Contract sprayers and fruit and vegetable growers treat small, steep or wet fields that a tractor would damage or cannot enter. They need a battery-powered crop-spraying drone that follows planned passes. One person must be able to make it ready at the field edge, refill it and change its battery between flights. Specialist dealers will sell and repair it with common hand tools.

It works in pesticide mist, dust, rain and sun, and is hosed down afterwards. It lands on stubble and rough tracks, often with liquid still aboard. It must hold its heading beside steel sheds and fences. The operator should see the liquid level without opening anything. Opening the aircraft out and packing it away should need no tools and leave no loose parts. It must take the flanged 110-degree flat-fan tips that growers already buy.

| Target or limit | Value |
|---|---|
| Payload | 20 kg of liquid, 20 L |
| Time to spray a full tank at 3 bar | 4 to 6 min |
| Flight that sprays a full tank | 0.13 h, about 8 min |
| Supply | 44.4 V nominal |
| Mass without liquid, with battery | 27 kg at most |
| Lift available, full tank | at least 1.5 times the weight |
| Treated width, 2 m above the crop | at least 5 m |
| Size ready to fly | within 2.4 × 2.4 m |
| Size packed | within 1.4 × 1.4 × 0.85 m |
| Ground clearance of all but the landing gear | at least 90 mm |
| Rough landing | whole loaded weight on one corner |
| Liquid lines | 3 bar working, 8 bar if blocked |
| Yearly volume | 1,500 |

# The design

### What 20 kg of liquid asks of the rotors

I estimate 24.3 kg dry, so the loaded aircraft weighs 44.3 kg × 9.81 = 435 N. Lift, the fold joints and a one-corner landing size the structure. Transport size and heading settle the layout.

### Four, five or six rotors

All options use 686 mm propellers. Ideal hover power goes with thrust to the power 1.5.

| Choice | Option | Result |
|---|---|---|
| Rotors | Four | 109 N each; simplest, but every arm ends under a disc |
| | **Five, two on a forked front arm** | About 7 % less hover power than four at equal weight, though the fifth drive's mass takes most of that back; the fork's knuckle has open sky |
| | Six | 12 % less power than five at equal weight, but about 1.7 kg heavier, leaving 1 kg under the mass limit, with another drive to maintain |
| Fold lock | Lever latch | Quick, but wear becomes play at a rotor 387 mm away |
| | **Threaded sleeve on a cone** | Slower, but takes up its own wear |
| Arm tube | Carbon | Saves about 0.4 kg on 2.5 m of tube, but its many cross-pin holes want bushes |
| | **Aluminium, 50 × 1 mm** | Takes drilled holes and pins directly |
| Tank | Plain block | Simple, but liquid surges across its full width |
| | **Ring round a well** | Breaks the surge and shelters manifold and flow meter |

Five is a compromise. The knuckle lets two satellite antennas stand 840 mm apart, about twice what the canopy allows, so heading needs no compass near the main current. The price is uneven work: only the left and right rotors turn anticlockwise, so they carry half the weight.

### Torque at each rotor

In a full-tank hover the right, left and rear rotors carry 109, 109 and 107 N, and the front pair 49 and 61 N. Torque is ideal power divided by propeller efficiency and speed. I take efficiencies of 0.65 to 0.76 and estimated speeds.

| Rotors | Hover need | Motor, lasting | Full-thrust need | Drive, peak |
|---|---|---|---|---|
| Right, left, rear | 3.7 to 4.3 N m | 5.5 N m | 6.2 to 7.2 N m at 180 N | 8 N m |
| Front pair | 1.7 to 2.4 N m | 4 N m | 3.9 to 4.6 N m at 115 N | 6.5 N m |

The drive is direct. The front pair uses a 16 mm stator stack instead of 22 mm, in the same base and bell. Each shaft runs in two 6900 bearings.

### Arms that fold and still carry bending

At full thrust the left and right folds see 180 N × 0.387 m = 70 N m. The front fold sees 115 N × (0.404 + 0.443) m = 97 N m. Short pins above and below leave the middle free for leads and hose. A sleeve then screws over the joint and wedges on a cone. If it took all 97 N m at the waist between its collars, its stress there would be 97,000 / 3,807 = 25 MPa, without the notch at the waist's sharp corners, the wedging or creep. Those corners need a radius, and the sleeve a fatigue test, before release. Every sleeve has a latch: held by its O-ring's grip alone, one could shake loose and let an arm fold in flight. The knuckle's two latches are shorter, to clear its head.

At the outer frame pin the front tube carries 125 N m on a net 1,560 mm³, or 80 MPa. The notch at the pin's holes isn't in that figure, so the tube's fatigue life is still to be worked out. Tray and plate, 56.5 mm apart, take the 125 N m as a 2.2 kN couple.

Side arms fold against the long front arm, then three roots fold clockwise; the rear arm is fixed. A sliding brace joins the rear and right pods and must be drawn back first. Two hand levers free it; their ends are spread with a punch once they are through their inserts, so that they stay captive.

### Liquid low, current high and dry

The tank hangs from a rail frame pinned to the legs. The battery lies between tank and body and slides out at the tail, where the filler also stands; both are reached under the brace. Level marks are engraved on the translucent tank.

Pump, flow meter and manifold stay outside the body. Five 8 mm hoses rise through ducts into the arms, then drop beside the lances. Five 0.8 L/min tips spray 4 L/min. Power leads run in the arms too, with slack at the folds, and plug in inside the body.

Each pod lid turns with its motor and carries vanes. They pull air from below through the controller's fins and the windings.

### Shapes that suit 1,500 aircraft a year

| Pieces | Material | Process and what it asks |
|---|---|---|
| Pods, lids, leg mounts, knuckle halves, tees, rail corners, hangers, tube clamps, brace fittings | PA6-GF30 | Injection moulded with draft; one-piece tube sockets reamed parallel |
| Blades | PA6-GF30 | Injection moulded; thick root cored |
| Air ducts, fold liners, knuckle head and foot, battery runners and brackets | PA6 | Injection moulded |
| Body tub, hose ducts, camera hood | ASA | Injection moulded |
| Canopy | ASA | Formed from sheet, trimmed |
| Arm, brace, leg, skid, rail and lance tubes | 6061-T6 | Sawn, drilled where needed, anodised |
| Frame tray and plate | 5052-H32 | Laser cut; tray bent |
| Hub plates | 7075-T6 | Laser cut, holes reamed |
| Fold forks and tongues, motor bells | 6061-T6 | Turned; folds then milled |
| Motor bases | A380 | Die cast, seats turned |
| Motor shafts | Stainless 303 | Turned, ground |
| Heat sinks | 3003-H14 | Folded strip |
| Lock sleeves | Acetal | Moulded, bored, threaded |
| Tank | HDPE | Rotationally moulded; holes cut afterwards |
| Skid caps | EPDM | Compression moulded |

Motor stators and magnet rings, controllers, bearings, battery, pump, valves, tips, avionics and fasteners are bought.

### Building and repairing it

The centre frame goes together slack, takes the inner tubes, and is tightened, reamed and pinned; the three root forks are then bonded in. Tank cradle, legs and skids follow, then the rest of the folds, pods and motors. Avionics, battery, canopy and propellers come last.

The canopy snaps off. A motor lifts out, with its controller below it, once propeller, lid and four motor screws are off. Changing a controller is slower, because its potted leads must be drawn through the arm.

### Verdict on the brief

| Target | Verdict |
|---|---|
| 20 kg, 20 L | To be tested: hover torque is estimated at up to 4.3 of 5.5 N m, and the tank's fill is unmeasured |
| Spray time | Met: 20 / 4 = 5 min |
| 0.13 h flight | Missed on paper: 120 A mean for 5 min and 70 A for 3 min use 13.5 of 16 Ah; but with half of those 3 min flown full, at 170 A, all 16 go and no reserve is left to land on, so a larger pack must be sized within the 2.7 kg left, and its bay lengthened, as the body is only 8 mm above it |
| 44.4 V | Met: 12 cells × 3.7 V |
| 27 kg dry | 24.3 kg estimated, above my 20 kg aim and before the larger pack and the wheels; to be weighed with them |
| Lift 1.5 times | 180 / 109 = 1.65 on paper, but 1.65 × 44.3 / 47 = 1.56 if the larger pack and other additions take it to 27 kg dry; to be tested on a low pack |
| 5 m treated width | One fan spans 5.7 m at 2 m; to be tested in downwash |
| Ready size | Met: about 2.1 × 2.0 m of 2.4 × 2.4 m |
| Packed size | Met: about 1.2 × 1.2 × 0.75 m of 1.4 × 1.4 × 0.85 m |
| Clearance | Met: 110 mm under the pump, for 90 mm asked |
| One-corner landing | To be tested: leg at 89 MPa (53 N m / 597 mm³) with the weight straight under it, but the rubber foot touches 127 mm further out, which makes it about 100 N m and 167 MPa before any drop; nylon fittings unproven, and to be calculated for that load first |
| 8 bar | Hose fittings and flow meter are rated 10 bar; hoses, manifold and nozzle valves to be tested |
| Heading beside steel | To be tested |
| Planned passes | Flight controller and RTK receiver are aboard; how closely they hold a pass is to be tested |
| Weather and washing | Controllers, motor plugs and cable glands are sealed; battery plug and the rest to be tested |
| One person, hand tools | Missed on carrying: 24 kg is heavy for one to lift, so two skid ends need wheels to roll it on; their size for rough tracks, and a bracket that outlasts a one-corner landing, must be worked out. The rest is to be tried |
| No tools or loose parts | Met: captive hand levers work the brace's two sliding clamps, where screws would need a key |
| Standard tips | Met: common tips have flanges of about 15 mm; the 11/16-16 screw caps open 12.4 mm and hold them. A bayonet would turn each fan with its pod instead of across the track |
| Visible level | Partly met: the translucent tail has marks at 10 and 15 L; in the model the 5 L mark misses the sloping belly, and its cut must reach about 11 mm further in, while the 20 L mark falls in the filler's opening, and must move beside the neck |
| 1,500 a year | Processes chosen for it; tooling not costed |

Other weak spots remain:

- Losing the left, right or rear rotor cannot be balanced, so 44 kg can fall on someone. The flight controller then stops the other rotors. It also limits flights to 10 m above the ground and 7 m/s. A fall from there takes √(2 × 10 / 9.81) = 1.4 s and covers 10 m, and I allow 1 s, or 7 m, for the loss to be noticed. The fence therefore keeps 30 m from people, which leaves 13 m for slopes, wind and rolling. The operator stands as far off, and lands if anyone comes nearer.
- The nozzles sit under the rotors, so their spacing across the track is uneven. The spread must be measured, and tips resized or moved if it leaves stripes.
- Cooling rests on sums; windings and controllers need measuring in a full-tank hover on a hot day.
- The brace's share of arm bending is unmeasured, and its nylon sockets have to be checked against it.

The model that follows doesn't have the larger pack, the wheels, the radii in the lock sleeves' waists or the corrected level marks yet, and can't be sold without them. Nor can it be released to fly until the rotor stop and the fence are set and tried, and the sleeve has passed its fatigue test.

design.py (build123d, millimetres) builds the pieces and their assembly, and ends with product, the parts list, where each made piece names the folder of its shop programs. Its other words: bodies: what moves as one, the first standing still; joins: how the copies of a body hold; joints: a tree, each at 0 in the pose drawn; stops: copies that meet at the end of a range; cables: drawn only; order: each copy with the way it comes from, and how far; show: about six seconds of the product at work; limbs: a latch, tab or flap that bends as part of its piece; carries: the load of its use; yearly: how many are made in a year; spec: the ratings, loads, sizes and flows of such a product; drives: what moves each axis; tools: tool points with their payload; balances: it walks, flies, swims or balances; tolerances: datums, sizes and fits that matter, by piece. Part 1 of 5:

FILE: design.py
"""Agricultural spraying drone with five direct-drive rotors over a slung tank: three on arms of their own, and on the forked front arm a pair that shares the work of a fourth."""

import math
from functools import cache
from typing import NamedTuple

from build123d import *


# Layout
ARM_Z = 620  # arm plane above the floor
PLAIN_R, REAR_R, FORK_R = 703, 560, 925  # centre to the left and right rotors, to the rear one, and to the knuckle
SWEEP = 23  # side arms lean back from square
SIDE_ARMS = (525, 425)  # knuckle to the front left and front right rotors, which fold one behind the other
NOSE = 225  # heading of tank, battery and skids
PROP_D = 686  # 27 inches
BLADE_POSE = (-40, 50, 1, -36, 31)
PLAY = 0.3  # on the diameter of tube seats; drawn tube strays by 0.15 (EN 754-7)
DRAFT = 0.7  # on moulded walls
SLOPE = math.tan(math.radians(DRAFT))
RIB = 1.2

# Tubes
ARM_D, ARM_WALL = 50, 1
LEG_D, SKID_D, RAIL_D, LANCE_D, TUBE_WALL = 32, 40, 30, 28, 0.8
M3_CLEAR, M4_CLEAR, M3_SEAT, INSERT_SEAT = 3.4, 4.5, 4, 5  # the seats are for brass inserts M3 and M4
BOSS_PILOT = 2.4  # for 2.9 tapping screws in filled nylon
# Cross pins are round M4 standoffs with a screw in each end, so that no screw squeezes a tube
CROSS_D, CROSS_DRILLED, CROSS_FLOAT = 6, 6.2, 0.2
ARM_PIN, LEG_PIN, SKID_PIN, LANCE_PIN = 55, 40, 45, 35  # their lengths
# A flush spring pin through each spigot and leg mount sets its turn, and keeps it from drawing out
KEY_D, KEY_AT, ROOT_KEY, TONGUE_KEY = 4, 19, 55, 50  # diameter, place from the shoulder, lengths
SOCKET_D, COLLAR_R = 54.6, 29  # over an arm tube, at knuckle and pod; the collar at its mouth
# A clamp is a slit in a socket, and a low lug that an M3 screw draws shut into a brass insert
SLIT, LUG_HALF, LUG_R, LUG_OUT = 1.5, 6.5, 4, 2.6  # the last is from the socket's skin to the screw

# Centre frame, z from the arm plane: the arm tubes are clamped and pinned between a folded tray and a plate
FRAME_T, FRAME_BEND, FRAME_GAP = 1.5, 1.5, 55  # sheet, inside radius, and the room between tray and plate
FRAME_WALL, FRAME_WALL_L, FRAME_LIP = 150, 180, 15  # centre to the outside of each wall, its length, and the lip that the plate is screwed to
FRAME_TONGUE, FRAME_WELL, FRAME_WELL_R = (208, 38), 102, 30  # reach and half width at each arm; half width and corner of the opening
FRAME_WINDOWS, FRAME_WINDOW_D, FRAME_WINDOW_PITCH = 4, 32, 44
LIP_SCREW_AT, LIP_SCREWS = 159, (-72, 0, 72)
FRAME_Z = FRAME_GAP / 2 + FRAME_T  # to the outer faces
CLINCH_HOLE, CLINCH_M3 = 5.4, 4.2  # for M4 and M3 self-clinching nuts
TUBE_END, ARM_PINS, FRAME_PIN = 110, (140, 196), 60  # inner end of each tube; a clamp stands at each pin; the pin's length
HALF_W, HALF_WALL, HALF_GAP, HALF_BOLT, HALF_BOSS = 16, 2, 1, 29.5, 9  # halves of a clamp: width, wall, gap between them, bolts from the axis, their bosses
DECK_T, PLATE_HALF, PLATE_CORNER = 1.2, 119, 40
DECK_SCREW, TUB_SCREW, TUB_POST = (110, 58), (113, 75), 45
HOSE_IN, HOSE_IN_D, HOSE_DUCT_D = 162, 22, 48  # the hoses rise through a duct and enter each arm here, outside the well

# Tub, z from the arm plane
BODY_CORNER, BODY_SIDE, BODY_ROUND, BODY_HEEL, BODY_TUCK, BODY_DRAFT = 216, 186, 40, 6, 8, 3
BODY_TOP, BODY_FLOOR, BODY_WALL = 42, -FRAME_Z - TUB_POST, 1.8
BODY_BOTTOM = BODY_FLOOR - BODY_WALL
BODY_STEPS = ((-56, 0), (-57.5, 1.5), (-68, 1.5), (BODY_BOTTOM, 8))  # height, and how far it steps in: the seam along each side, and the chine
BODY_SEAM, BODY_BEAD = 76, (2, 0.8)  # another seam runs up beside each corner: from the middle of the side; width and height
BODY_RIB_AT, BODY_RIB_H, BODY_ARM_HOLE, BODY_DRAIN = 30, 6, 51, (140, 70, 5)
POCKET_AT, POCKET_Z, POCKET = 62, -12, (6, 18, 28)  # two in each side: from its middle, and top; depth, width and height
WINDOW_Z, WINDOW_W, CATCH_W, CATCH_T, CATCH_BARB = (-8, -19), 12.6, 12, 2.2, 1.5  # the canopy's catches snap into windows in four of them
CATCH_PAD = (18, 20)  # width and height of the bonded pad

# Leg mounts, along the arm from the centre
MOUNT_R, MOUNT_START, MOUNT_END = 27.6, 218, 274
JOINT_HALF, JOINT_Z, JOINT_RIB_Z = 29, (-24, 31), 15  # on the arms that fold they are ribbed out to a block
LATCH_W, LATCH_T, LATCH_FROM, LATCH_SCREWS, LATCH_ROOT, LATCH_LIFT = 20, 3, 232, (238, 266), 272, 4  # the last in degrees

# Canopy, z from the arm plane; its arrow points along -x
CANOPY_T = 1.6
CANOPY_HEM, CANOPY_DRAFT, CANOPY_BEVEL, CANOPY_EDGE = 26, 3, 42, 10
CANOPY_FACETS = ((0, 250, 62), (32, 240, 66), (58, 214, 70), (90, 226, 56))  # heading, distance, and height of the shoulder; the skirt leans in all the way up
BROW_SLOPE = 52  # over the front and rear arms
CANOPY_TRIM = (252, 228)
DOME_R, DOME_TOP, DOME_AFT = 900, 108, 40
ARROW, ARROW_RISE = ((-204, 0), (-86, 72), (-58, 0)), 3  # its tip, a barb and the back of its head
SPINE = (((-220, 0), (-10, 0), (222, 0)), 9, (26, 26))  # three places, its height in the middle, and the slope of each flank
CREASE = (((-28, 158), (62, 80), (214, 26)), 4.5, (40, 9))  # one on each side
ARCH_HALF, ARCH_TOP = 40, 47

# Landing gear
SKID_Z, FOOT_R, LEG_LEAN = 24, 425, 17
LEG_TOP_R = FOOT_R - (ARM_Z - SKID_Z) * math.tan(math.radians(LEG_LEAN))
LEG_AXIS = (ARM_Z - SKID_Z) / math.cos(math.radians(LEG_LEAN))  # arm axis to skid axis
LEG_STOP, LEG_SOCKET, LEG_PIN_DOWN = 42, 100, 60  # down the leg from the arm axis
LEG_BOSS_D = 37
TEE_STOP, TEE_SOCKET, TEE_LENGTH = 28, 82, 66  # up the leg from the skid axis
TEE_LEAN = math.degrees(math.asin(math.sin(math.radians(LEG_LEAN)) * math.sqrt(0.5)))
LEG_LENGTH = LEG_AXIS - LEG_STOP - TEE_STOP
SKID_HALF = FOOT_R * math.sqrt(0.5)  # half the track, and half the distance between tees
SKID_CAP, SKID_CAP_D, SKID_CAP_BORE = 118, 2 * SKID_Z, SKID_D - 1
SKID_LENGTH = 2 * (SKID_HALF + TEE_LENGTH / 2 + SKID_CAP - SKID_CAP_D / 2)

# Rails and tank hangers
RAIL_Z, RAIL_R, RAIL_STOP, RAIL_SOCKET = 450, 240, 20, 48
RAIL_HALF = RAIL_R * math.sqrt(0.5)
RAIL_LENGTH = 2 * (RAIL_HALF - RAIL_STOP)
CORNER_R, STRUT_R, STRUT_WALL, STRUT_UNDER = 17.3, 16, 2.6, 8  # the strut is a channel, open below
KNOB_DOWN, KNOB_R, KNOB_LENGTH = 204, 21, 24  # the corner's knob, down the leg from the arm axis
CORNER_STUB = (15, 11, 42)  # hangs under each corner, and drains it: diameter at its root and at its end, and reach
HANGER_AT, HANGER_SCREW, HANGER_FOOT_T, HANGER_WALL = 62, (22, 38), 3, 1.5
HANGER_R, HANGER_HALF, HANGER_BASE = 17, 16, (60, 60, 20)  # its sleeve; sides and corners of its pedestal
HANGER_POST, HANGER_TOP = -28, 14  # a post inside the rail carries a runner or a bracket of the battery
FOOT_SLOT, FOOT_HOLE = 7.5, 5.5  # all that is screwed to the tank has slots or wide holes, for the scatter of its shrinkage

# Tank: +x is the nose, z from the mould's parting
TANK_Z, TANK_TOP, TANK_BOTTOM, TANK_WALL, TANK_EDGE, TANK_DRAFT = 262, 143, -92, 2.5, 20, 2
TANK_SIDE, TANK_CORNER, TANK_PILLAR, PILLAR_HALF, TANK_PANEL, TANK_LEDGE = 220, 285, 236, 112, 229, 227
TANK_KEEL, TANK_BILGE, PILLAR_BELLY, BILGE_Z = 30, 52, (37, 53), -46  # the belly leans in by one angle, and from this height by the other
TANK_DECK = (208, 226)  # half width and corner of the raised deck
# The tank is a ring, which holds 20 L and its air. Manifold and flow meter hang in the well, and the lines pass the throat in its floor
WELL_HALF, WELL_CORNER, WELL_ROUND, WELL_SLOPE = 163, 204, 20, 24  # at the deck; the last is the floor's
THROAT_HALF, THROAT_ROUND, THROAT_Z, WELL_LIP = 76, 30, -62, 6
FILLER, FILLER_TILT, FILLER_D, TOWER = (-240, 0, 116), 35, 56, (282, 230, 96)  # on a tower at the tail: its reach, that of its flanks, and their shoulder
LEVELS, TICK, RATED_LINE, MARK_DEEP = (-41, 8, 54, 105), (16, 1.2), (40, 2.5), 0.5  # heights of 5, 10, 15 and the rated 20 L, engraved on the tower
SUMP_AT, SUMP_R, SUMP_DEEP, OUTLET_D = (100, 100), 24, 9, 26  # in the front corner, which is the lowest in flight
PANEL_NOTCH, PANEL_NOTCH_Z = 56, 58  # half width and floor of the notch in the top of each side panel
BREATHER_AT, BREATHER_D = 182, 12
PUMP_AT, PUMP_HOLES = (-24, -106), (24, 160)
MANIFOLD_Z, METER_AT, METER_HOLES = 92, (-62, 20), 44  # on the well's wall at the tail
RADAR_AT, RADAR_HOLES = (-97, 97), 76
CAMERA_AT, CAMERA_TILT, CAMERA_DROP, CAMERA_HOLES = (232, -66), 12, 34, 84  # its face; how far it looks down; its screws, down the nose's slope and apart
HOOD_HALF, HOOD_DEEP, HOOD_WALL, HOOD_EDGE = (27, 29), 90, 1.8, 3
INSERT_D, INSERT_DEEP, INSERT_FLANGE, INSERT_HEAD, INSERT_TAP = 13, 9, 20, 2, 9  # blind HDPE bosses, moulded round a brass M4 insert and spin-welded into the wall by their flange

# Battery, and the runners and brackets that it slides into from the tail
BATTERY = (270, 196, 60)
PACK_PLAY, BAY_WALL, BAY_FOOT = 1.5, 1.6, 2.4
RUNNER_W, RUNNER_H, RUNNER_TAIL, RUNNER_RAMP, RUNNER_BAYS = 18, 12, 150, 15, 5
STOP = (21, 44, 56)  # length, width and height of the stop at a runner's nose
BRACKET_W, BRACKET_LIP, BRACKET_BEVEL = 50, 10, 16
BAY_Z = RAIL_Z + HANGER_TOP
STRAP_W, STRAP_T = 12, 1.5

# Fold: the pins stand on the origin, +x points outward, and the arm swings toward +y
ROOT_FOLD, KNUCKLE_FOLD = 316, 102  # pin from the centre, and from the knuckle
FOLD_D, FOLD_PITCH = 54, 1.5
FOLD_SPIGOT, SPIGOT_D, SPIGOT_BORE = 36, ARM_D - 2 * ARM_WALL - 0.4, 45.2  # the bore of drawn tube strays by 0.35
FORK_FLANGE, FORK_SEAT, FORK_FLOOR, FORK_BORE, TONGUE_BORE = -41, -39, -28, 43, 28
CONE_FROM, CONE_TO, CONE_RISE = -34.5, -40.5, 2  # the sleeve seats on this cone
EAR_R, EAR_END, EAR_BACK, EAR_Z, TANG_Z, EAR_PLAY = 10, 10.5, 13, 22, 14.5, 0.1
EAR_STEP = (-10, 12.5)  # the tongue's shoulder meets this corner when the arm is folded
THREAD_FROM, TONGUE_END = 22, 36
PIN_D, PIN_L, PIN_GRIP = 6, 12, 0.04  # a short pin above and one below leave the middle to the lines
LINER_LIP, LINER_L = 1.5, 8  # radius of its lips; length in the tongue
O_RING, O_RING_AT, O_RING_GROOVE = (51, 2), -31.4, 2.8  # bore and cord; the sleeve squeezes it by a fifth
LOCK_TRAVEL, LOCK_PLAY = 66, 0.2
LOCK_WAIST, LOCK_WAIST_R = (-6, 0), 28.7  # between its two collars; the latch drops in here
LOCK_SKIN = [(29.8, FORK_SEAT), (30.4, -38.4), (30.4, LOCK_WAIST[0]), (LOCK_WAIST_R, LOCK_WAIST[0]), (LOCK_WAIST_R, LOCK_WAIST[1]), (31, 1.5), (31, 34.5), (29.5, TONGUE_END)]
LOCK_SEAMS, SEAM = ((30.4, -24),), (1, 0.4)  # radius and place of a fine groove; its width and depth
TIE_AT, TIE_BACK, TIE_W, TIE_T = 690, 132, 10, 3  # the transport straps are stowed round the long arm, and so far from the left and right rotors

# Knuckle, z from the arm plane
KNUCKLE_R, KNUCKLE_STOP, KNUCKLE_SOCKET, KNUCKLE_PIN = 34, 44, 104, 72
KNUCKLE_FLOOR, KNUCKLE_SHAFT, KNUCKLE_SPIGOT = (25.5, 29), 30, (31.4, 42)  # faces of the floor of each half, and its hole; radius and top of the spigot on it
KNUCKLE_BOLTS, KNUCKLE_BOLT_AT, KNUCKLE_BOSS = (48, 90), 32, (9.5, 9)  # along a socket, and from its axis; diameter and height
KNUCKLE_SEAMS = (4, 14, 24)  # three fine steps
KNUCKLE_LATCH, LATCH_BOSS = (51, 6), 7.5  # the two screws of each side fold's latch, along its socket and from its axis; diameter of their bosses
HEAD_R, HEAD_TOP, HEAD_LEAN, HEAD_BEVEL, CAP_WALL = 33.6, 80, (10, 6), 3, 1.9  # its flats lean in, fore and aft and at the sides
HEAD_RECESS, HEAD_RIB = (20, 52, 70, 0.8), (29, 9, 66)  # width, bottom, top and depth; place, radius and shoulder of the round rib on each side
CAP_SCREWS, CAP_SCREW_Z, CAP_BOSS = (150, 210), 36, (5.5, 24)  # two screws hold the head, and two the foot; the boss's width and inner end
FOOT_DRAIN = 4

# Brace, along it from the rear rotor: a tube slides in a tube, and draws out of the right pod before that arm is folded
BRACE = math.hypot(PLAIN_R, REAR_R)
BRACE_ANGLE = math.degrees(math.atan2(REAR_R, PLAIN_R))
BRACE_JOINT, BRACE_LAP, BRACE_PIN, SLIDE_D = 475, 70, 96, 48
BRACE_COLLAR = (28.4, 48)  # radius and length
REAR_SOCKET, RIGHT_SOCKET = (84, 122), (84, 140)  # stop and mouth, from each pod's axis
SADDLE_T, SADDLE_SCREWS = 2.6, (8, -10)  # each socket is bolted through its floor, at these heights

# Pod: z from the arm plane, the arm comes from -x
POD_R, POD_RIM = 65, 42
POD_SKIN = [(64.5, POD_RIM), (POD_R, 0), (64.8, -17), (63, -19), (62.9, -26), (60, -29), (50, -30), (47, -42), (42, -45), (39, -54), (35, -58), (26, -59), (22, -79), (19, -82), (17.4, -83), (17.2, -95), (16.6, -98)]
POD_ROOM = [(63.3, POD_RIM), (62.7, -16.6), (61.4, -18.3), (61.3, -25.3), (59.3, -27.4), (48.7, -28.5), (45.6, -41), (40.7, -44), (37.6, -53.1), (34.3, -56.5), (24.7, -57.5), (20.6, -78), (16.2, -78), (16, -64)]
POD_ROUND, STAY_ROUND = 1.2, 0.8
POD_STOP, POD_PIN, POD_SLIT, POD_COLLAR, POD_CLAMP, POD_SOCKET = 68, 80, 88, 92, 110, 120
POST_R, POSTS, POST_WAIST = 54, (50, 115, 245, 310), -8
LID_TOP, LID_T, LID_GROOVES, GROOVE_W, GROOVE_DEEP, LID_SKIRT = 60, 1.4, (49.5, 55), 2, 1, 2.1
LID_GAP = 4  # the lid turns with the bell, and the cooling air leaves by the lowest of the three dark rings
ESC, ESC_AT, ESC_LUG, ESC_SCREW = (16, 60, 38), (-11, 0, -33), 3, 35  # it hangs upright under the motor
SINK_T, SINK_PITCH, SINK_FINS, SINK_H, SINK_L = 0.3, 2.5, 21, 24, 36  # folded fins on its face
DUCT_T, DUCT_R, DUCT_SCREW_R, DUCT_SCREWS, DUCT_BOSS = 1.1, 47.5, 50.5, (30, 150, 210, 330), 6.4
LANCE_HOSE_R, LANCE_HOSE_D = 30, 8.4  # the hose leaves the pod's lowest step, and runs down beside the lance

# Motor
BASE_Z, BASE_T, BASE_D, BASE_RIM, BASE_RIB = 15, 2, 125, (1.5, 6), (2, 6)  # thickness and height of its rim, and of the four ribs under it
BASE_DAM, DAM_DRAFT = (45.6, 47.4), 0.2  # a low ring inside the bell's skirt, so that little air slips past the windings: its radii, and the draft of each side
STATOR_D, STATOR_H, STATOR_BORE, STATOR_Z, SLOTS, POLES = 90, 22, 27, 23, 36, 42
FRONT_STATOR_H, STATOR_TOP = 16, STATOR_Z + STATOR_H  # the front pair bears half the load on a shorter stack, in the same base and bell; all stacks are level at the top
AIR_GAP, MAGNET_T, RING_D, RING_OVER = 0.4, 2, 97.6, 1  # the ring stands over each end of its stack
BEARING, BEARING_SEAT = (10, 22, 6), 21.99  # 6900, and its seat in aluminium
BEARING_Z = (BASE_Z, 76.5)
SHAFT_HEAD_D, SHAFT_HEAD_T, SHAFT_PRESS = 14, 2, 0.03
BELL_D, BELL_RIM, BELL_WEB, BELL_T = 99.6, 20.5, 51, 1.6  # the motor's screws go in past it, and its rim clears their heads
HUB_D, HUB_WALL, HUB_Z, HUB_WEB = 48, 1.2, 90, 6
HUB_GROOVES, HUB_GROOVE_W, HUB_GROOVE_DEEP = (66, 76), 1, 0.4
HUB_PILOT_D, HUB_SCREW_R, HUB_SCREWS = 20, 15, (45, 135, 225, 315)
BELL_VENT_R, BELL_VENT_D, BELL_VENTS, LID_SCREW_R, LID_BOSS = 38, 11, 12, 28.5, 7

# Propeller
PIVOT_R, PIVOT_D, PIVOT_L, HUB_PLATE_T, HUB_PLATE_D, LOBE_D = 38, 6, 20, 2.5, 44, 24
EYE_HUB_D, EYE_RIM = 23, (2.5, 8.6)  # the eye is ROOT_T thick under its washers; so far from its edge it is still so thick
ROOT_D, ROOT_T, BUSH_D, PAD_T, WAVE_H, PIVOT_SPACER = 36, 12, 12, 0.5, 1, 3.5
# The root is cored from below, so that it moulds without voids
CORE_W, CORE_DRAFT, CORE_ROUND = 2.8, 1, 0.8  # width and draft of the pockets, and the radius at their floor
EYE_CORE_R, EYE_CORE_ARC, EYE_CORE_FLOOR = 11.6, 72, 2.8  # a curved one behind the bush: its radius, its length in degrees and the height of its floor
# Four long ones, the outer two past the bush: both ends of each floor, from the pivot toward the tip, toward the leading edge and up
NECK_CORES = (((-7.5, -11.2, 3), (54, -8.4, -4)), ((8, -3.8, 3.2), (54, -2.8, -0.4)), ((8, 3.8, 3.2), (54, 2.8, 2.4)), ((-7.5, 11.2, 1.8), (54, 8.4, 4.2)))
SPACER_D, SPACER_H = 38, WAVE_H + ROOT_T + 2 * PAD_T
BLADE_Z = HUB_Z + HUB_PLATE_T + WAVE_H + PAD_T + ROOT_T / 2
HUB_TOP = HUB_Z + 2 * HUB_PLATE_T + SPACER_H
CAP_D, CAP_H, CAP_SEAM = 43, 12, 2.5
PROP_PITCH, BLADE_CAMBER, BLADE_LAND = 330, 0.05, 0.9  # 13 inches; as a share of the chord; the edges keep a land
BLADE_RISE, RISE_FROM = 1.5, 54  # from this radius on the blade rises by so many degrees, so that its spin takes off part of the thrust's bending
# Blade rows: radius, leading edge, chord, thickness, share of the full twist
BLADE = [(42, 15, 30, 9.6, 0), (54, 16, 32, 11.6, 0.03), (70, 16, 36, 9.8, 0.35), (92, 16.5, 53, 6.2, 0.85), (118, 18, 65, 5.4, 1), (150, 18, 60, 4.4, 1), (184, 16.5, 50, 3.7, 1), (224, 14, 40, 3.2, 1), (264, 11, 32, 2.7, 1), (301, 8, 23, 2.2, 1), (328, 5, 16, 1.8, 1), (PROP_D / 2, 2, 9, 1.4, 1)]

# Lance, z from the arm plane
LANCE_TOP, LANCE_BOTTOM, LANCE_PINS, LANCE_SEAT = -68, -312, (-89, -302), LANCE_PIN / 2 - CROSS_FLOAT
VALVE_TOP, VALVE_BOTTOM, VALVE_PORT, NOZZLE_L = -284, -380, (-24, 0, -308), 10
NOZZLE_THREAD, NOZZLE_CAP_H, NOZZLE_LIP, NOZZLE_FLANGE, NOZZLE_NECK = (17.46, 1.588), 20, 3, (15, 3), 12  # 11/16-16; the cap clamps the tip by its flange, at any turn
NOZZLE_O_RING = (8, 2)
LANCE_DRAIN = (-280, 3)  # lets out the water when the pod is rinsed

# Inside the body, z from the arm plane
BOARD_HALF, BOARD_T, BOARD_HOLE = 55, 3.2, 49
HEXAGON_STANDOFF_M = 3  # thread, major diameter
HEXAGON_STANDOFF_L = 10  # length
HEXAGON_STANDOFF_AF = 5.5  # width across flats
HEXAGON_STANDOFF_DEPTH = 5.0  # thread depth from each end; half of L where it runs right through
BOARD_Z = BODY_FLOOR + HEXAGON_STANDOFF_L
# On the board: x, y and turn of each plug; plus is the pin on the plug's +x side
ARM_PLUGS = [(38, 0, 90), (-38, 0, 270), (0, 38, 180), (-14, -38, 0), (14, -38, 0)]
SMALL_PLUGS, SENSE_AT = [(-38, 28, 270), (38, 28, 90)], (38, -18, 90)
MAIN_PADS, TERMINAL, MAIN_LUG_T, LUG_BARREL = [(14, -4), (-14, -4)], (18, 18, 12), 3, (12, 16, 24)  # plus, minus; the lug's barrel: across, from the screw, height
XT90_PINS, XT30_PINS, TERMINAL_PINS = (11, 5.6), (5, 2.7), (6, 2.54, 1.5)  # pitch and hole; rows, pitch and hole
MANIFOLD, MANIFOLD_PORT, MANIFOLD_SCREW = (60, 40, 22), 18, (20, -12)
G18, G18_PITCH, GALLERY, BRANCH, PORT_THREAD, PORT_DEPTH = 9.73, 0.907, 7, 6, 7, 8.5
GROMMET_AT, GLAND_D, GLANDS_AT = 86, 20, [(89, -67), (67, -89)]
MAIN_LEAD = 11  # outside of a 35 mm2 battery lead
GROMMET_HOLE = 20  # hole in the panel
GROMMET_T = 1.5  # panel thickness
GROMMET_BORE = 15  # bore, for the cable
GROMMET_OD = 25  # flange diameter
GROMMET_F = 2  # flange thickness, each side
GROMMET_H = 5.5  # height over all
GROMMET_SKIN = 0  # skin that closes the bore at the outer face, 0 if open
DECK_PORT_AT = 78
DECK_RIB, DECK_RIB_AT = (200, 15, 1), 20  # length, legs and wall of the two angles under the flight controller
DIPOLE, DIPOLE_Z = (90, 12, 1.2), -46  # the radio's antennas stick inside the tub, under the frame

UP, DOWN = (Align.CENTER, Align.CENTER, Align.MIN), (Align.CENTER, Align.CENTER, Align.MAX)
CUT = Mode.SUBTRACT
X, Y, Z = Vector(1, 0, 0), Vector(0, 1, 0), Vector(0, 0, 1)
FLIP, ACROSS = Rot(180, 0, 0), Rot(-90, 0, 0)


def polar(r, heading, z=0):
    return Vector(r * math.cos(math.radians(heading)), r * math.sin(math.radians(heading)), z)


def tan(degrees):
    return math.tan(math.radians(degrees))


def way(place, x=0, y=0, z=0):
    """A direction of a placed piece, in the frame that it is placed in."""
    return (place * Pos(x, y, z)).position - place.position


def spot(place, x=0, y=0, z=0):
    return (place * Pos(x, y, z)).position


def moved(place, plane):
    return Plane(place * plane.location)


def rod(d, start, end, mode=Mode.ADD):
    """A round feature from one point to another."""
    start, end = Vector(start), Vector(end)
    add(Solid.make_cylinder(d / 2, (end - start).length, Plane(start, z_dir=end - start)), mode=mode)


def block(x, y, z, mode=Mode.ADD):
    """A square feature between two bounds on each axis."""
    add(Solid.make_box(abs(x[1] - x[0]), abs(y[1] - y[0]), abs(z[1] - z[0]), Plane((min(x), min(y), min(z)))), mode=mode)


def turned(profile, at=Plane.XY, mode=Mode.ADD, edge=0):
    """Revolves (radius, height) points about the normal of a plane; edge rounds the knees between its two ends."""
    points = [at.from_local_coords((r, 0, z)) for r, z in profile]
    section = Face(Wire.make_polygon(points))
    if edge:
        knees = [b for a, b, c in zip(points[1:], points[2:], points[3:-1]) if (b - a).get_angle(c - b) > 20]
        section = section.fillet_2d(edge, [section.vertices().sort_by_distance(knee)[0] for knee in knees])
    revolve(section, Axis(at.origin, at.z_dir), mode=mode)


def seam(r, z, at=Plane.XY):
    """A fine groove in a turned face of this radius, from z on."""
    width, deep = SEAM
    turned([(r - deep, z), (r, z), (r, z + width), (r - deep, z + width)], at, CUT)


class Socket(NamedTuple):
    """A seat for a tube, along the normal of a plane; a narrower passage runs on from the stop to inner."""

    plane: Plane
    tube: float
    inner: float
    stop: float
    mouth: float


def socket_floor(r, inner, stop):
    """The passage, and the cone of the reamer's point on which the tube stops."""
    cone = stop - 1.2
    return ([(0, inner), (r - 2 - SLOPE * (cone - inner), inner)] if inner < cone else [(0, cone)]) + [(r - 2, cone), (r, stop)]


def cut_socket(socket):
    plane, tube_d, inner, stop, mouth = socket
    r = (tube_d + PLAY) / 2
    turned(socket_floor(r, inner, stop) + [(r, mouth - 0.6), (r + 0.6, mouth), (0, mouth)], plane, CUT)


def cut_bore(d, length, middle):
    """A seat for a tube that runs through, along the normal of a plane, with a lead-in at each end."""
    r, half = (d + PLAY) / 2, length / 2
    end = [(r, half - 0.5), (r + 0.5, half), (r + 0.5, half + 1), (0, half + 1)]
    turned([(radius, -z) for radius, z in end[::-1]] + end, middle, CUT)


def peg(d, root, tip, mode=Mode.ADD):
    """A round boss, d across at its tip and drafted toward its root."""
    axis = Vector(tip) - Vector(root)
    add(Solid.make_cone(d / 2 + SLOPE * axis.length, d / 2, axis.length, Plane(root, z_dir=axis)), mode=mode)


def rib(start, end, root, tip, thick=RIB):
    """An upright rib between two places in plan, this thick at its tip and drafted toward its root."""
    start, end = Vector(*start), Vector(*end)
    across, wide = Plane(start, x_dir=Vector(0, 0, 1).cross(end - start), z_dir=end - start), thick / 2 + SLOPE * abs(tip - root)
    section = Face(Wire.make_polygon([across.from_local_coords(p) for p in ((-wide, root), (wide, root), (thick / 2, tip), (-thick / 2, tip))]))
    return Solid.extrude(section, end - start)


def section_bar(points, half, taper=DRAFT):
    """An outline in x and z, drawn out to each side and drafted toward both its ends."""
    with BuildPart(mode=Mode.PRIVATE) as bar:
        with BuildSketch(Plane.XZ):
            Polygon(*points, align=None)
        extrude(amount=half, taper=taper)
        mirror(about=Plane.XZ)
    return bar.part


def web(x, z, half):
    return section_bar([(x[0], z[0]), (x[1], z[0]), (x[1], z[1]), (x[0], z[1])], half)


def facets(headings, lean, r, z):
    """Faces that look toward these headings, leaning up by lean, through radius r at height z."""
    return [Plane(polar(r, h, z), z_dir=polar(math.cos(math.radians(lean)), h, math.sin(math.radians(lean)))) for h in headings]


def faceted(planes, low, high, inset=0.0):
    """The solid behind all these faces between two heights; inset gives the room inside a wall."""
    with BuildPart(mode=Mode.PRIVATE) as gem:
        block((-400, 400), (-400, 400), (low + inset, high - inset))
        for plane in planes:
            split(bisect_by=plane.offset(-inset), keep=Keep.BOTTOM)
    return gem.part


def four(heading):
    return [heading + 90 * k for k in range(4)]


class Drilled(NamedTuple):
    """A hole that goes in against the z of a place."""

    place: Location
    d: float
    depth: float


def drilled(point, outward, d, depth):
    return Drilled(Plane(point, z_dir=outward).location, d, depth)


def cut_holes(holes):
    add([place * Pos(0, 0, -depth) * Solid.make_cylinder(d / 2, depth + 0.5) for place, d, depth in holes], mode=CUT)


class Clamp(NamedTuple):
    """The seat lies in the middle of the screw, with x along the tube and z pointing away from it; the slit's ends are on x."""

    seat: Location
    slit: tuple


def clamp(tube, along, r, side, slit):
    """On a socket of outer radius r round the normal of a plane; side points to the lug."""
    return Clamp(Plane(tube.origin + tube.z_dir * along + side * (r + LUG_OUT), x_dir=tube.z_dir, z_dir=side).location, (slit[0] - along, slit[1] - along))


def add_clamps(clamps):
    lug = faceted(facets((90, 270), DRAFT, LUG_HALF, 0) + facets((0, 180), 3, LUG_R, 0) + facets((0, 180), 45, LUG_R / 2, LUG_R), -LUG_OUT - 1.7, LUG_R)
    add([seat * lug for seat, _ in clamps])
    add([seat * rib((start, 0), (end, 0), LUG_R + 1, -10, SLIT) for seat, (start, end) in clamps], mode=CUT)


def clamp_ends(seat):
    """The seat of a clamp's screw, and that of its insert."""
    return [seat * ACROSS * turn * Pos(0, 0, LUG_HALF) for turn in (Pos(), FLIP)]


def clamp_holes(clamps):
    return [Drilled(end, d, LUG_HALF) for seat, _ in clamps for end, d in zip(clamp_ends(seat), (M3_CLEAR, M3_SEAT))]


# ---------------------------------------------------------------- body


def quadrants(heading):
    return sorted({h % 360 for h in (heading, -heading, 180 - heading, 180 + heading)})


def dome(rise):
    return Solid.make_sphere(DOME_R + rise, Plane((DOME_AFT, 0, DOME_TOP - DOME_R), x_dir=(0, 0, -1), z_dir=(0, 1, 0)))


def on_dome(x, y, rise=0):
    return Vector(x, y, DOME_TOP - DOME_R + rise + math.sqrt(DOME_R**2 - (x - DOME_AFT) ** 2 - y**2))


def ridge(places, rise, slopes, inset):
    """A ridge that rises out of the dome along an arc, and sinks back into it."""
    start, middle, end = (on_dome(*place, height) for place, height in zip(places, (-1, rise, -1)))
    arc, depth = Edge.make_three_point_arc(start, middle, end), rise + 6
    crest, along = arc.position_at(0.5), arc.tangent_at(0.5)
    across = Plane(crest, x_dir=(crest - Vector(DOME_AFT, 0, DOME_TOP - DOME_R)).cross(along), z_dir=along)
    left, right = (inset / math.cos(math.radians(slope)) for slope in slopes)  # how far each flank drops
    shift = (right - left) / (tan(slopes[0]) + tan(slopes[1]))
    top = -left - shift * tan(slopes[0])
    section = Face(Wire.make_polygon([across.from_local_coords(p) for p in ((shift, top), (shift + depth / tan(slopes[0]), top - depth), (shift - depth / tan(slopes[1]), top - depth))]))
    axis, angle = Axis(arc.arc_center, (crest - arc.arc_center).cross(along)), math.degrees(arc.length / arc.radius) + 2
    return Solid.revolve(section.rotate(axis, -angle / 2), angle, axis)


def arrow_head(inset):
    tip, barb, back = ARROW
    corners = [on_dome(*p) for p in (tip, (barb[0], -barb[1]), back, barb)]
    flanks = []
    for a, b in zip(corners, corners[1:] + corners[:1]):
        outward = (b - a).cross(Z).normalized()
        flanks.append(Plane(a, z_dir=outward + outward.cross(b - a).normalized()))
    return dome(ARROW_RISE - inset) & faceted(flanks, 60, 2 * DOME_TOP, inset)


@cache
def canopy_form(inset):
    """The canopy as a solid, run on past its trim lines; with an inset, the forming tool."""
    low, walls = CANOPY_HEM - 12 - inset, []
    for heading, r, shoulder in CANOPY_FACETS:
        walls += facets(quadrants(heading), CANOPY_DRAFT, r, CANOPY_HEM)
        walls += facets(quadrants(heading), BROW_SLOPE if heading == 90 else CANOPY_BEVEL, r - (shoulder - CANOPY_HEM) * tan(CANOPY_DRAFT), shoulder)
    with BuildPart(mode=Mode.PRIVATE) as form:
        add(dome(-CANOPY_EDGE) & faceted(walls, low - 2 * CANOPY_EDGE, 2 * DOME_TOP, CANOPY_EDGE))
        offset(amount=CANOPY_EDGE - inset)
        split(bisect_by=Plane.XY.offset(low + inset))
        crease, inside_walls = ridge(*CREASE, inset), faceted(walls, low, 2 * DOME_TOP, inset + CANOPY_EDGE / 4)
        add([raised & inside_walls for raised in (arrow_head(inset), ridge(*SPINE, inset), crease, crease.mirror(Plane.XZ))])
        for h, trim in zip((0, 90), CANOPY_TRIM):  # an arch over each arm
            ends, sides = (h, h + 180), (h + 90, h - 90)
            add(faceted(facets(ends, CANOPY_DRAFT, trim + 14, CANOPY_HEM) + facets(sides, 10, ARCH_HALF, CANOPY_HEM) + facets(sides, 50, ARCH_HALF - 12, ARCH_TOP), low, ARCH_TOP, inset))
    return form.part


def make_canopy():
    with BuildPart() as canopy:
        add(canopy_form(0))
        add(canopy_form(CANOPY_T), mode=CUT)
        block(*[(-trim, trim) for trim in CANOPY_TRIM], (CANOPY_HEM, 200), Mode.INTERSECT)
    return canopy.part


def tub_side(z):
    return BODY_SIDE + z * tan(BODY_TUCK)


IN_TUB = Rot(0, 0, -NOSE)  # the tub is drawn with its nose along x
POCKETS = [Rot(0, 0, h) * Pos(tub_side(POCKET_Z), s * POCKET_AT, POCKET_Z) for h in four(0) for s in (1, -1)]  # +x points out
CATCHES = [p for p in POCKETS if p.position.X * p.position.Y > 0]  # beside the front and rear arms
CATCH_FACE = -POCKET[0] - BODY_WALL - 0.4


def make_canopy_catch():
    """Bonded inside the skirt by one slope of its pad. It rests on the tub's rim, and lets go when its barb is pressed in the pocket."""
    rim, (width, height), (heading, r, _) = BODY_TOP - POCKET_Z, CATCH_PAD, CANOPY_FACETS[2]
    skew, back, barb = heading - 45, CATCH_FACE - CATCH_T, CATCH_FACE + 0.3 + CATCH_BARB
    reach = (r - POCKET_AT * math.sin(math.radians(skew))) / math.cos(math.radians(skew)) - tub_side(POCKET_Z)
    skirt = [moved(Pos(reach, 0, CANOPY_HEM - POCKET_Z), plane.offset(-CANOPY_T)) for plane in facets((skew, -skew), CANOPY_DRAFT, 0, 0)]
    pad = reach - 8
    with BuildPart() as catch:
        add(section_bar([(back, WINDOW_Z[1] + 0.5), (CATCH_FACE - 0.6, WINDOW_Z[1] + 0.5), (barb, WINDOW_Z[0] - 3), (barb, WINDOW_Z[0] - 0.1), (CATCH_FACE, WINDOW_Z[0] - 0.1), (CATCH_FACE, rim), (pad + 2, rim), (pad + 2, rim + CATCH_T), (back, rim + CATCH_T)], CATCH_W / 2))
        add(section_bar([(back + 1, rim + 1), (pad + 2, rim + 1), (pad + 2, rim + height - 2)], RIB))
        add(web((pad, reach), (rim - 0.5, rim + height), width / 2) & faceted(skirt, 0, 100))
    return catch.part


def on_leg(down, y=0):
    """A point down the leg's axis from the arm axis, for the arm along +x."""
    lean = math.radians(LEG_LEAN)
    return Vector(LEG_TOP_R + down * math.sin(lean), y, -down * math.cos(lean))


@cache
def tub_form(inset):
    """The tub as a solid; with an inset, the room in it."""
    levels = [(BODY_TOP, 0)] + [(z + 0.4 * inset, step) for z, step in BODY_STEPS[:-1]] + [(BODY_BOTTOM + inset, BODY_STEPS[-1][1] - 0.5 * inset)]
    with BuildPart(mode=Mode.PRIVATE) as form:
        for z, step in levels:
            side, corner = (2 * (r - step - inset) for r in (tub_side(z), BODY_CORNER + z * tan(BODY_DRAFT)))
            with BuildSketch(Plane.XY.offset(z)) as section:
                Rectangle(side, side)
                Rectangle(corner, corner, rotation=45, mode=Mode.INTERSECT)
                fillet(section.vertices(), BODY_ROUND - inset)
        loft(ruled=True)
        fillet(form.faces().sort_by(Axis.Z)[0].edges(), BODY_HEEL - inset)
    return form.part


@cache
def tub_room():
    """The room, less the backs of the pockets and the ribs on the floor."""
    deep, wide, _ = POCKET
    back = faceted(facets([180], DRAFT, deep + BODY_WALL, 0) + facets((90, 270), DRAFT, wide / 2 + BODY_WALL, 0) + facets([0], 0, 2, 0), BODY_STEPS[1][0] - POCKET_Z, BODY_WALL)
    ribs = [Rot(0, 0, h) * rib((-BODY_CORNER, BODY_RIB_AT), (BODY_CORNER, BODY_RIB_AT), BODY_FLOOR, BODY_FLOOR + BODY_RIB_H, 1) for h in four(45)]
    with BuildPart(mode=Mode.PRIVATE) as room:
        add(tub_form(BODY_WALL))
        add([pocket * back for pocket in POCKETS] + ribs, mode=CUT)
    return room.part


def tub_pocket(pocket):
    """One pocket, with its window if it has a catch."""
    deep, wide, high = POCKET
    with BuildPart(mode=Mode.PRIVATE) as recess:
        with BuildSketch(Plane.YZ.offset(-deep)):
            with Locations((0, -high / 2)):
                RectangleRounded(wide, high, 1.5)
        extrude(amount=deep + 3, taper=-DRAFT)
        if pocket in CATCHES:
            block((CATCH_FACE, -deep), (-WINDOW_W / 2, WINDOW_W / 2), WINDOW_Z)
    return pocket * recess.part


def round_the_well(at):
    """Eight places, a pair on each side."""
    return [(Rot(0, 0, h) * Pos(at[0], at[1] * s)).position for h in four(0) for s in (1, -1)]


ROOT_KEY_AT = ROOT_FOLD + FORK_FLANGE - KEY_AT
BOARD_POSTS = [Pos(sx * BOARD_HOLE, sy * BOARD_HOLE, 0) for sx in (1, -1) for sy in (1, -1)]
TUB_ARM_HOLES = [drilled(polar(BODY_CORNER + 1.5, h), polar(1, h), BODY_ARM_HOLE, 7) for h in four(45)]

@cache
def tub_blank():
    floor = [(p, M4_CLEAR) for p in round_the_well(TUB_SCREW)] + [(p, BODY_DRAIN[2]) for p in round_the_well(BODY_DRAIN)] + [(polar(HOSE_IN, h), HOSE_DUCT_D) for h in four(0)]
    floor += [(p.position, M3_CLEAR) for p in BOARD_POSTS] + [((-GROMMET_AT, GROMMET_AT), GROMMET_HOLE)] + [(p, GLAND_D + 0.2) for p in GLANDS_AT]
    floor += [(polar(r, h), BODY_DRAIN[2]) for h in four(0) for r in (BODY_RIB_AT - 8, HOSE_IN - 40)]  # between the ribs
    bead = faceted(facets([0], -BODY_TUCK, BODY_SIDE + BODY_BEAD[1], 0) + facets([180], BODY_TUCK, 1 - BODY_SIDE, 0) + facets((90, 270), -DRAFT, BODY_BEAD[0] / 2, 0), BODY_STEPS[0][0] + 1, BODY_TOP)
    with BuildPart(mode=Mode.PRIVATE) as tub:
        add(tub_form(0))
        add([Rot(0, 0, h) * Pos(0, s * BODY_SEAM, 0) * bead for h in four(0) for s in (1, -1)])
        add([tub_room()] + [tub_pocket(pocket) for pocket in POCKETS], mode=CUT)
        cut_holes([Drilled(IN_TUB * Pos(*Vector(p) + Z * BODY_FLOOR), d, BODY_WALL + 1) for p, d in floor])
    return tub.part


def make_body_tub():
    """It hangs on eight posts under the frame, carries the distribution board on its floor, and the canopy on its rim."""
    with BuildPart() as tub:
        add(tub_blank())
        cut_holes(TUB_ARM_HOLES)
    return tub.part


PIN_PLACES = [polar(x, h) for h in four(0) for x in ARM_PINS]
BOLT_PLACES = [p for x in ARM_PINS for p in round_the_well((x, HALF_BOLT))]
LIP_PLACES = [(Rot(0, 0, h) * Pos(LIP_SCREW_AT, along)).position for h in four(45) for along in LIP_SCREWS]
TRAY_FLOOR_HOLES = [(BOLT_PLACES, CLINCH_HOLE), (round_the_well(TUB_SCREW), M4_CLEAR), ([polar(HOSE_IN, h) for h in four(0)], HOSE_IN_D)]


def frame_outline(half, holes):
    """A square on its corner, with a tongue at each arm and the well in the middle; holes: (places, diameter)."""
    reach, width = FRAME_TONGUE
    with BuildSketch(mode=Mode.PRIVATE) as outline:
        Rectangle(2 * half, 2 * half, rotation=45)
        Rectangle(2 * reach, 2 * reach, mode=Mode.INTERSECT)
        for h in (0, 90):
            RectangleRounded(2 * reach, 2 * width, 6, rotation=h)
        RectangleRounded(2 * FRAME_WELL, 2 * FRAME_WELL, FRAME_WELL_R, mode=CUT)
        for places, d in holes:
            with Locations(*places):
                Circle(d / 2, mode=CUT)
    return outline.sketch


def make_frame_tray():
    """Tray and plate take the arms' bending as pull and push, 2.2 kN at full thrust, and the four walls the shear between the arms."""
    outer, inside, top = FRAME_BEND + FRAME_T, FRAME_WALL - FRAME_T, FRAME_GAP / 2
    with BuildPart(mode=Mode.PRIVATE) as wall:
        with BuildSketch(Plane.XZ) as section:
            Polygon((FRAME_WALL - 9, -FRAME_Z), (FRAME_WALL, -FRAME_Z), (FRAME_WALL, top - FRAME_T), (FRAME_WALL + FRAME_LIP, top - FRAME_T), (FRAME_WALL + FRAME_LIP, top), (inside, top), (inside, -top), (FRAME_WALL - 9, -top), align=None)
            for corner, radius in (((FRAME_WALL, -FRAME_Z), outer), ((inside, top), outer), ((inside, -top), FRAME_BEND), ((FRAME_WALL, top - FRAME_T), FRAME_BEND)):
                fillet(section.vertices().sort_by_distance((*corner, 0))[0], radius)
        extrude(amount=FRAME_WALL_L / 2, both=True)
        with Locations(Plane.YZ.offset(FRAME_WALL)), GridLocations(FRAME_WINDOW_PITCH, 1, FRAME_WINDOWS, 1):
            Cylinder(FRAME_WINDOW_D / 2, 4 * FRAME_T, mode=CUT)
        with Locations(*[(LIP_SCREW_AT, along, top) for along in LIP_SCREWS]):
            Cylinder(CLINCH_HOLE / 2, FRAME_T, align=DOWN, mode=CUT)
    with BuildPart() as tray:
        extrude(Pos(0, 0, -FRAME_Z) * frame_outline(FRAME_WALL - outer, TRAY_FLOOR_HOLES + [(PIN_PLACES, PIN_D)]), amount=FRAME_T)
        add([Rot(0, 0, h) * wall.part for h in four(45)])
    return tray.part


FRAME_PLATE_HOLES = [(BOLT_PLACES + LIP_PLACES, M4_CLEAR), (round_the_well(DECK_SCREW), CLINCH_HOLE)]


def make_frame_plate():
    with BuildPart() as plate:
        extrude(frame_outline(FRAME_WALL + FRAME_LIP, FRAME_PLATE_HOLES + [(PIN_PLACES, PIN_D)]), amount=FRAME_T)
    return plate.part


def make_tube_clamp():
    """Half a clamp, over a tube along x; two bolts draw the plate, both halves and the tray shut on the tube."""
    split_z, top = HALF_GAP / 2, FRAME_GAP / 2
    with BuildPart() as half:
        rod(ARM_D + 2 * HALF_WALL, (-HALF_W, 0, 0), (HALF_W, 0, 0))
        add(faceted(facets((0, 180), DRAFT, HALF_W / 2, 0), split_z, top), mode=Mode.INTERSECT)
        add(rib((0, -HALF_BOLT), (0, HALF_BOLT), split_z, top, HALF_WALL))
        for y in (HALF_BOLT, -HALF_BOLT):
            peg(HALF_BOSS, (0, y, split_z), (0, y, top))
            peg(M4_CLEAR, (0, y, top), (0, y, split_z), CUT)
        peg(2 * PIN_D, (0, 0, top - 6), (0, 0, top))
        rod(PIN_D + PLAY, (0, 0, 0), (0, 0, top), CUT)
        rod(ARM_D, (-HALF_W, 0, 0), (HALF_W, 0, 0), CUT)
    return half.part


DUCT_NECK, DUCT_MOUTH, DUCT_LIP, DUCT_TOP = (HOSE_IN_D - PLAY) / 2, (HOSE_DUCT_D - PLAY) / 2, BODY_BOTTOM - 1.4, -21
HOSE_DUCT_SKIN = [(DUCT_MOUTH + 4, DUCT_LIP), (DUCT_MOUTH + 4, BODY_BOTTOM), (DUCT_MOUTH, BODY_BOTTOM), (DUCT_MOUTH, BODY_FLOOR), (DUCT_NECK + 2, -FRAME_Z), (DUCT_NECK, -FRAME_Z), (DUCT_NECK - 0.1, DUCT_TOP - 0.3), (DUCT_NECK - 0.4, DUCT_TOP)]
HOSE_DUCT_ROOM = [(DUCT_NECK - 1.2, DUCT_TOP), (DUCT_NECK - 1.1, -FRAME_Z - 1), (DUCT_NECK + 1.1, -FRAME_Z - 1.5), (DUCT_MOUTH - 1.3, BODY_FLOOR), (DUCT_MOUTH - 0.8, DUCT_LIP)]


def make_hose_duct():
    """Leads the hoses through the tub's floor and the tray into the arm, and keeps them off the cut edges; what leaks in an arm runs out by it."""
    with BuildPart() as duct:
        turned(HOSE_DUCT_SKIN + HOSE_DUCT_ROOM)
    return duct.part


def lipped_bush(outside):
    """A bush along +x, bonded in a bore, with a round lip at each end; the larger lip lies on the face at x = 0."""
    lip, r, taper = LINER_LIP, outside / 2, SLOPE * LINER_L
    nose = lip / 2 - taper
    with BuildPart(mode=Mode.PRIVATE) as bush:
        with BuildSketch():
            with Locations((-lip, r)):
                Circle(lip)
            Polygon((-lip, r - lip), (LINER_L - nose, r - lip + taper), (LINER_L - nose, r - taper), (-lip, r), align=None)
            with Locations((LINER_L - nose, r - lip / 2)):
                Circle(nose)
        revolve(axis=Axis.X)
    return bush.part


def make_tube_bush():
    """Keeps the leads off the inner end of an arm tube."""
    with BuildPart() as bush:
        add(lipped_bush(SPIGOT_D))
    return bush.part


IN_MOUNT = Rot(0, LEG_LEAN, 0) * Pos(-LEG_TOP_R, 0, 0)  # a mount is drawn with its leg upright
MOUNT_ARM, MOUNT_LENGTH = moved(IN_MOUNT, Plane.YZ), MOUNT_END - MOUNT_START
MOUNT_MIDDLE = MOUNT_ARM.offset(MOUNT_START + MOUNT_LENGTH / 2)
MOUNT_SOCKET = Socket(-Plane.XY, LEG_D, 8, LEG_STOP, LEG_SOCKET)
MOUNT_COLLAR = LEG_BOSS_D / 2 + 1.2
MOUNT_CLAMPS = [clamp(MOUNT_MIDDLE, 0, MOUNT_R, -Y, (-MOUNT_LENGTH, MOUNT_LENGTH)), clamp(MOUNT_SOCKET.plane, LEG_SOCKET - 5, MOUNT_COLLAR, -Y, (LEG_PIN_DOWN + 10, LEG_SOCKET + 1))]


def mount_holes(blocky):
    holes = [Drilled(IN_MOUNT * Pos(ROOT_KEY_AT, 0, JOINT_Z[1]), KEY_D, 10), drilled((0, LEG_PIN / 2, -LEG_PIN_DOWN), Y, CROSS_DRILLED, LEG_PIN + 1)]
    return holes + clamp_holes(MOUNT_CLAMPS) + [Drilled(IN_MOUNT * Pos(x, 0, JOINT_Z[1]), M3_SEAT, 10) for x in LATCH_SCREWS if blocky]


@cache
def mount_blank(blocky):
    """A leg mount without its bores."""
    r, seat, (low, top) = LEG_BOSS_D / 2, LEG_PIN / 2 - CROSS_FLOAT, JOINT_Z
    with BuildPart(mode=Mode.PRIVATE) as mount:
        turned([(0, 8), (r, 8), (r, LEG_SOCKET - 12), (MOUNT_COLLAR, LEG_SOCKET - 10), (MOUNT_COLLAR, LEG_SOCKET), (0, LEG_SOCKET)], MOUNT_SOCKET.plane)
        rod(12, (0, -seat, -LEG_PIN_DOWN), (0, seat, -LEG_PIN_DOWN))
        if blocky:
            turned([(0, MOUNT_START), (MOUNT_R, MOUNT_START), (MOUNT_R, MOUNT_END), (0, MOUNT_END)], MOUNT_ARM)
            between = (MOUNT_START + 2.5, MOUNT_END - 2.5)
            plates = [web(x, (low - 5, top), JOINT_HALF) & faceted(facets((90, 270), 45, JOINT_HALF - 5, top) + facets((90, 270), -45, JOINT_HALF, low + 8), low - 5, top + 1) for x in ((MOUNT_START + 1, MOUNT_START + 4), (MOUNT_END - 4, MOUNT_END - 1))]
            plates += [web(between, (top - 2.4, top), JOINT_HALF - 6), web(between, (MOUNT_R - 2, top - 1), 4.5)] + [web(between, (z - 1.1, z + 1.1), MOUNT_R - 1) for z in (JOINT_RIB_Z, -JOINT_RIB_Z)]
            add([IN_MOUNT * plate for plate in plates])
        else:
            turned([(0, MOUNT_START), (MOUNT_R, MOUNT_START), (MOUNT_R, MOUNT_END - 12), (COLLAR_R, MOUNT_END - 10), (COLLAR_R, MOUNT_END - 1), (COLLAR_R - 1, MOUNT_END), (0, MOUNT_END)], MOUNT_ARM)
        add_clamps(MOUNT_CLAMPS)
    return mount.part


def mount(blocky):
    with BuildPart() as piece:
        add(mount_blank(blocky))
        cut_bore(ARM_D, MOUNT_LENGTH, MOUNT_MIDDLE)
        cut_socket(MOUNT_SOCKET)
        cut_holes(mount_holes(blocky))
    return piece.part


def make_leg_mount():
    """Clamped and pinned on the rear arm, against the tub's corner; the leg is clamped and pinned in it."""
    return mount(False)


def make_root_joint():
    """The leg mount of an arm that folds, which carries the latch of its fold."""
    return mount(True)


LATCH_HOLES = [Drilled(Pos(x, 0, LATCH_T), M3_CLEAR, LATCH_T + 1) for x in LATCH_SCREWS]
SHORT_LATCH = ROOT_FOLD - KNUCKLE_FOLD + KNUCKLE_LATCH[0]  # the knuckle's latch has its screws side by side here
SHORT_LATCH_HOLES = [Drilled(Pos(SHORT_LATCH, s * KNUCKLE_LATCH[1], LATCH_T), M3_CLEAR, LATCH_T + 1) for s in (1, -1)]


def latch_blank(start):
    inner, outer, drop = ROOT_FOLD + LOCK_WAIST[0] + 0.3, ROOT_FOLD + LOCK_WAIST[1], LOCK_WAIST_R + 0.1 - JOINT_Z[1]
    return section_bar([(start, 0), (inner, 0), (inner, drop), (inner + 1.6, drop), (outer + 1, 0.6), (outer + 12, 4), (outer + 12, 4 + LATCH_T), (outer - 2, LATCH_T), (start, LATCH_T)], LATCH_W / 2)


def make_fold_latch():
    """The lock sleeve lifts it as it is screwed home; its hook then drops behind the first collar. Its tab is lifted by a finger to unscrew the sleeve."""
    with BuildPart() as latch:
        add(latch_blank(LATCH_FROM))
        cut_holes(LATCH_HOLES)
    return latch.part


def make_knuckle_latch():
    """The same hook on a shorter root, which clears the knuckle's head."""
    with BuildPart() as latch:
        add(latch_blank(SHORT_LATCH - 6))
        cut_holes(SHORT_LATCH_HOLES)
    return latch.part


def make_avionics_deck():
    with BuildPart() as deck:
        with BuildSketch():
            RectangleRounded(2 * PLATE_HALF, 2 * PLATE_HALF, PLATE_CORNER)
            with Locations(*round_the_well(DECK_SCREW)):
                Circle(M4_CLEAR / 2, mode=CUT)
            with GridLocations(2 * DECK_PORT_AT, 2 * DECK_PORT_AT, 2, 2):
                Circle(GROMMET_HOLE / 2, mode=CUT)
        extrude(amount=DECK_T)
    return deck.part


def make_deck_rib():
    """Bonded under the deck, so that it rings well above the rotors and their blades."""
    length, leg, wall = DECK_RIB
    with BuildPart() as angle:
        with BuildSketch(Plane.YZ):
            Polygon((0, 0), (leg, 0), (leg, wall), (wall, wall), (wall, leg), (0, leg), align=None)
        extrude(amount=length / 2, both=True)
    return angle.part


def make_distribution_board():
    with BuildPart() as board:
        with BuildSketch():
            Rectangle(2 * BOARD_HALF, 2 * BOARD_HALF)
            with GridLocations(2 * BOARD_HOLE, 2 * BOARD_HOLE, 2, 2):
                Circle(1.6, mode=CUT)
            for plugs, (pitch, pin) in ((ARM_PLUGS, XT90_PINS), (SMALL_PLUGS, XT30_PINS)):
                with Locations(*[Pos(x, y) * Rot(0, 0, turn) for x, y, turn in plugs]), GridLocations(pitch, 1, 2, 1):
                    Circle(pin / 2, mode=CUT)
            rows, pitch, pin = TERMINAL_PINS
            with Locations(*MAIN_PADS), GridLocations(pitch, pitch, rows, rows):
                Circle(pin / 2, mode=CUT)
        extrude(amount=BOARD_T)
    return board.part


def manifold_ports():
    """The five outlets in the order of the rotors, then the inlet; z points out of each."""
    x, y, z = (side / 2 for side in MANIFOLD)
    ends = [Pos(s * x, 0, z) * Rot(0, 90 * s, 0) for s in (1, -1)]
    top = [Pos(k * MANIFOLD_PORT, y, z) * ACROSS for k in (-1, 0, 1)]
    return [ends[0], top[0], ends[1], top[1], top[2], Pos(0, -y, z) * ACROSS * FLIP]


MANIFOLD_GALLERIES = [Drilled(manifold_ports()[k], d, depth) for k, d, depth in ((0, GALLERY, MANIFOLD[0]), (1, BRANCH, MANIFOLD[1] / 2), (3, BRANCH, MANIFOLD[1]), (4, BRANCH, MANIFOLD[1] / 2))]
MANIFOLD_HOLES = [Drilled(Pos(s * MANIFOLD_SCREW[0], MANIFOLD_SCREW[1], MANIFOLD[2]), FOOT_HOLE, MANIFOLD[2] + 1) for s in (1, -1)]


def make_manifold():
    """Hangs in the tank's well, under the battery and in the open, so that no joint of the spray lines lies over anything live."""
    with BuildPart() as manifold:
        Box(*MANIFOLD, align=UP)
        with Locations(*manifold_ports()):
            Cylinder(G18 / 2, PORT_THREAD, align=DOWN, mode=CUT)  # G1/8 ports
            Cylinder(4.4, PORT_DEPTH, align=DOWN, mode=CUT)
        cut_holes(MANIFOLD_GALLERIES + MANIFOLD_HOLES)
    return manifold.part


# ---------------------------------------------------------------- tubes


def tube(d, wall, length, holes=()):
    """A tube along +x from the origin; holes: (x, direction, diameter, through both walls)."""
    with BuildPart() as piece:
        with BuildSketch(Plane.YZ):
            Circle(d / 2)
            Circle(d / 2 - wall, mode=CUT)
        extrude(amount=length)
        for x, way, size, through in holes:
            rod(size, Vector(x, 0, 0) + Vector(way) * d, Vector(x, 0, 0) - Vector(way) * d * through, CUT)
    return piece.part


def pin_holes(*places, through=(0, 1, 0)):
    return [(x, through, CROSS_DRILLED, True) for x in places]


def arm_tube_sizes(reach, stop, pin):
    """A tube from a fold's tongue to a socket, whose stop and upright pin lie so far short of reach."""
    return ARM_D, ARM_WALL, reach - TONGUE_END - stop, [(KEY_AT, (0, 1, 0), KEY_D, True)] + pin_holes(reach - TONGUE_END - pin, through=(0, 0, 1))


ROOT_HOLES = [(x - TUBE_END, (0, 0, 1), PIN_D, True) for x in ARM_PINS] + [(ROOT_KEY_AT - TUBE_END, (0, 0, 1), KEY_D, True), (HOSE_IN - TUBE_END, (0, 0, -1), HOSE_IN_D, False)]
LANCE_HOLES = pin_holes(*[LANCE_TOP - z for z in LANCE_PINS]) + [(LANCE_TOP - LANCE_DRAIN[0], (0, 0, -1), LANCE_DRAIN[1], False)]
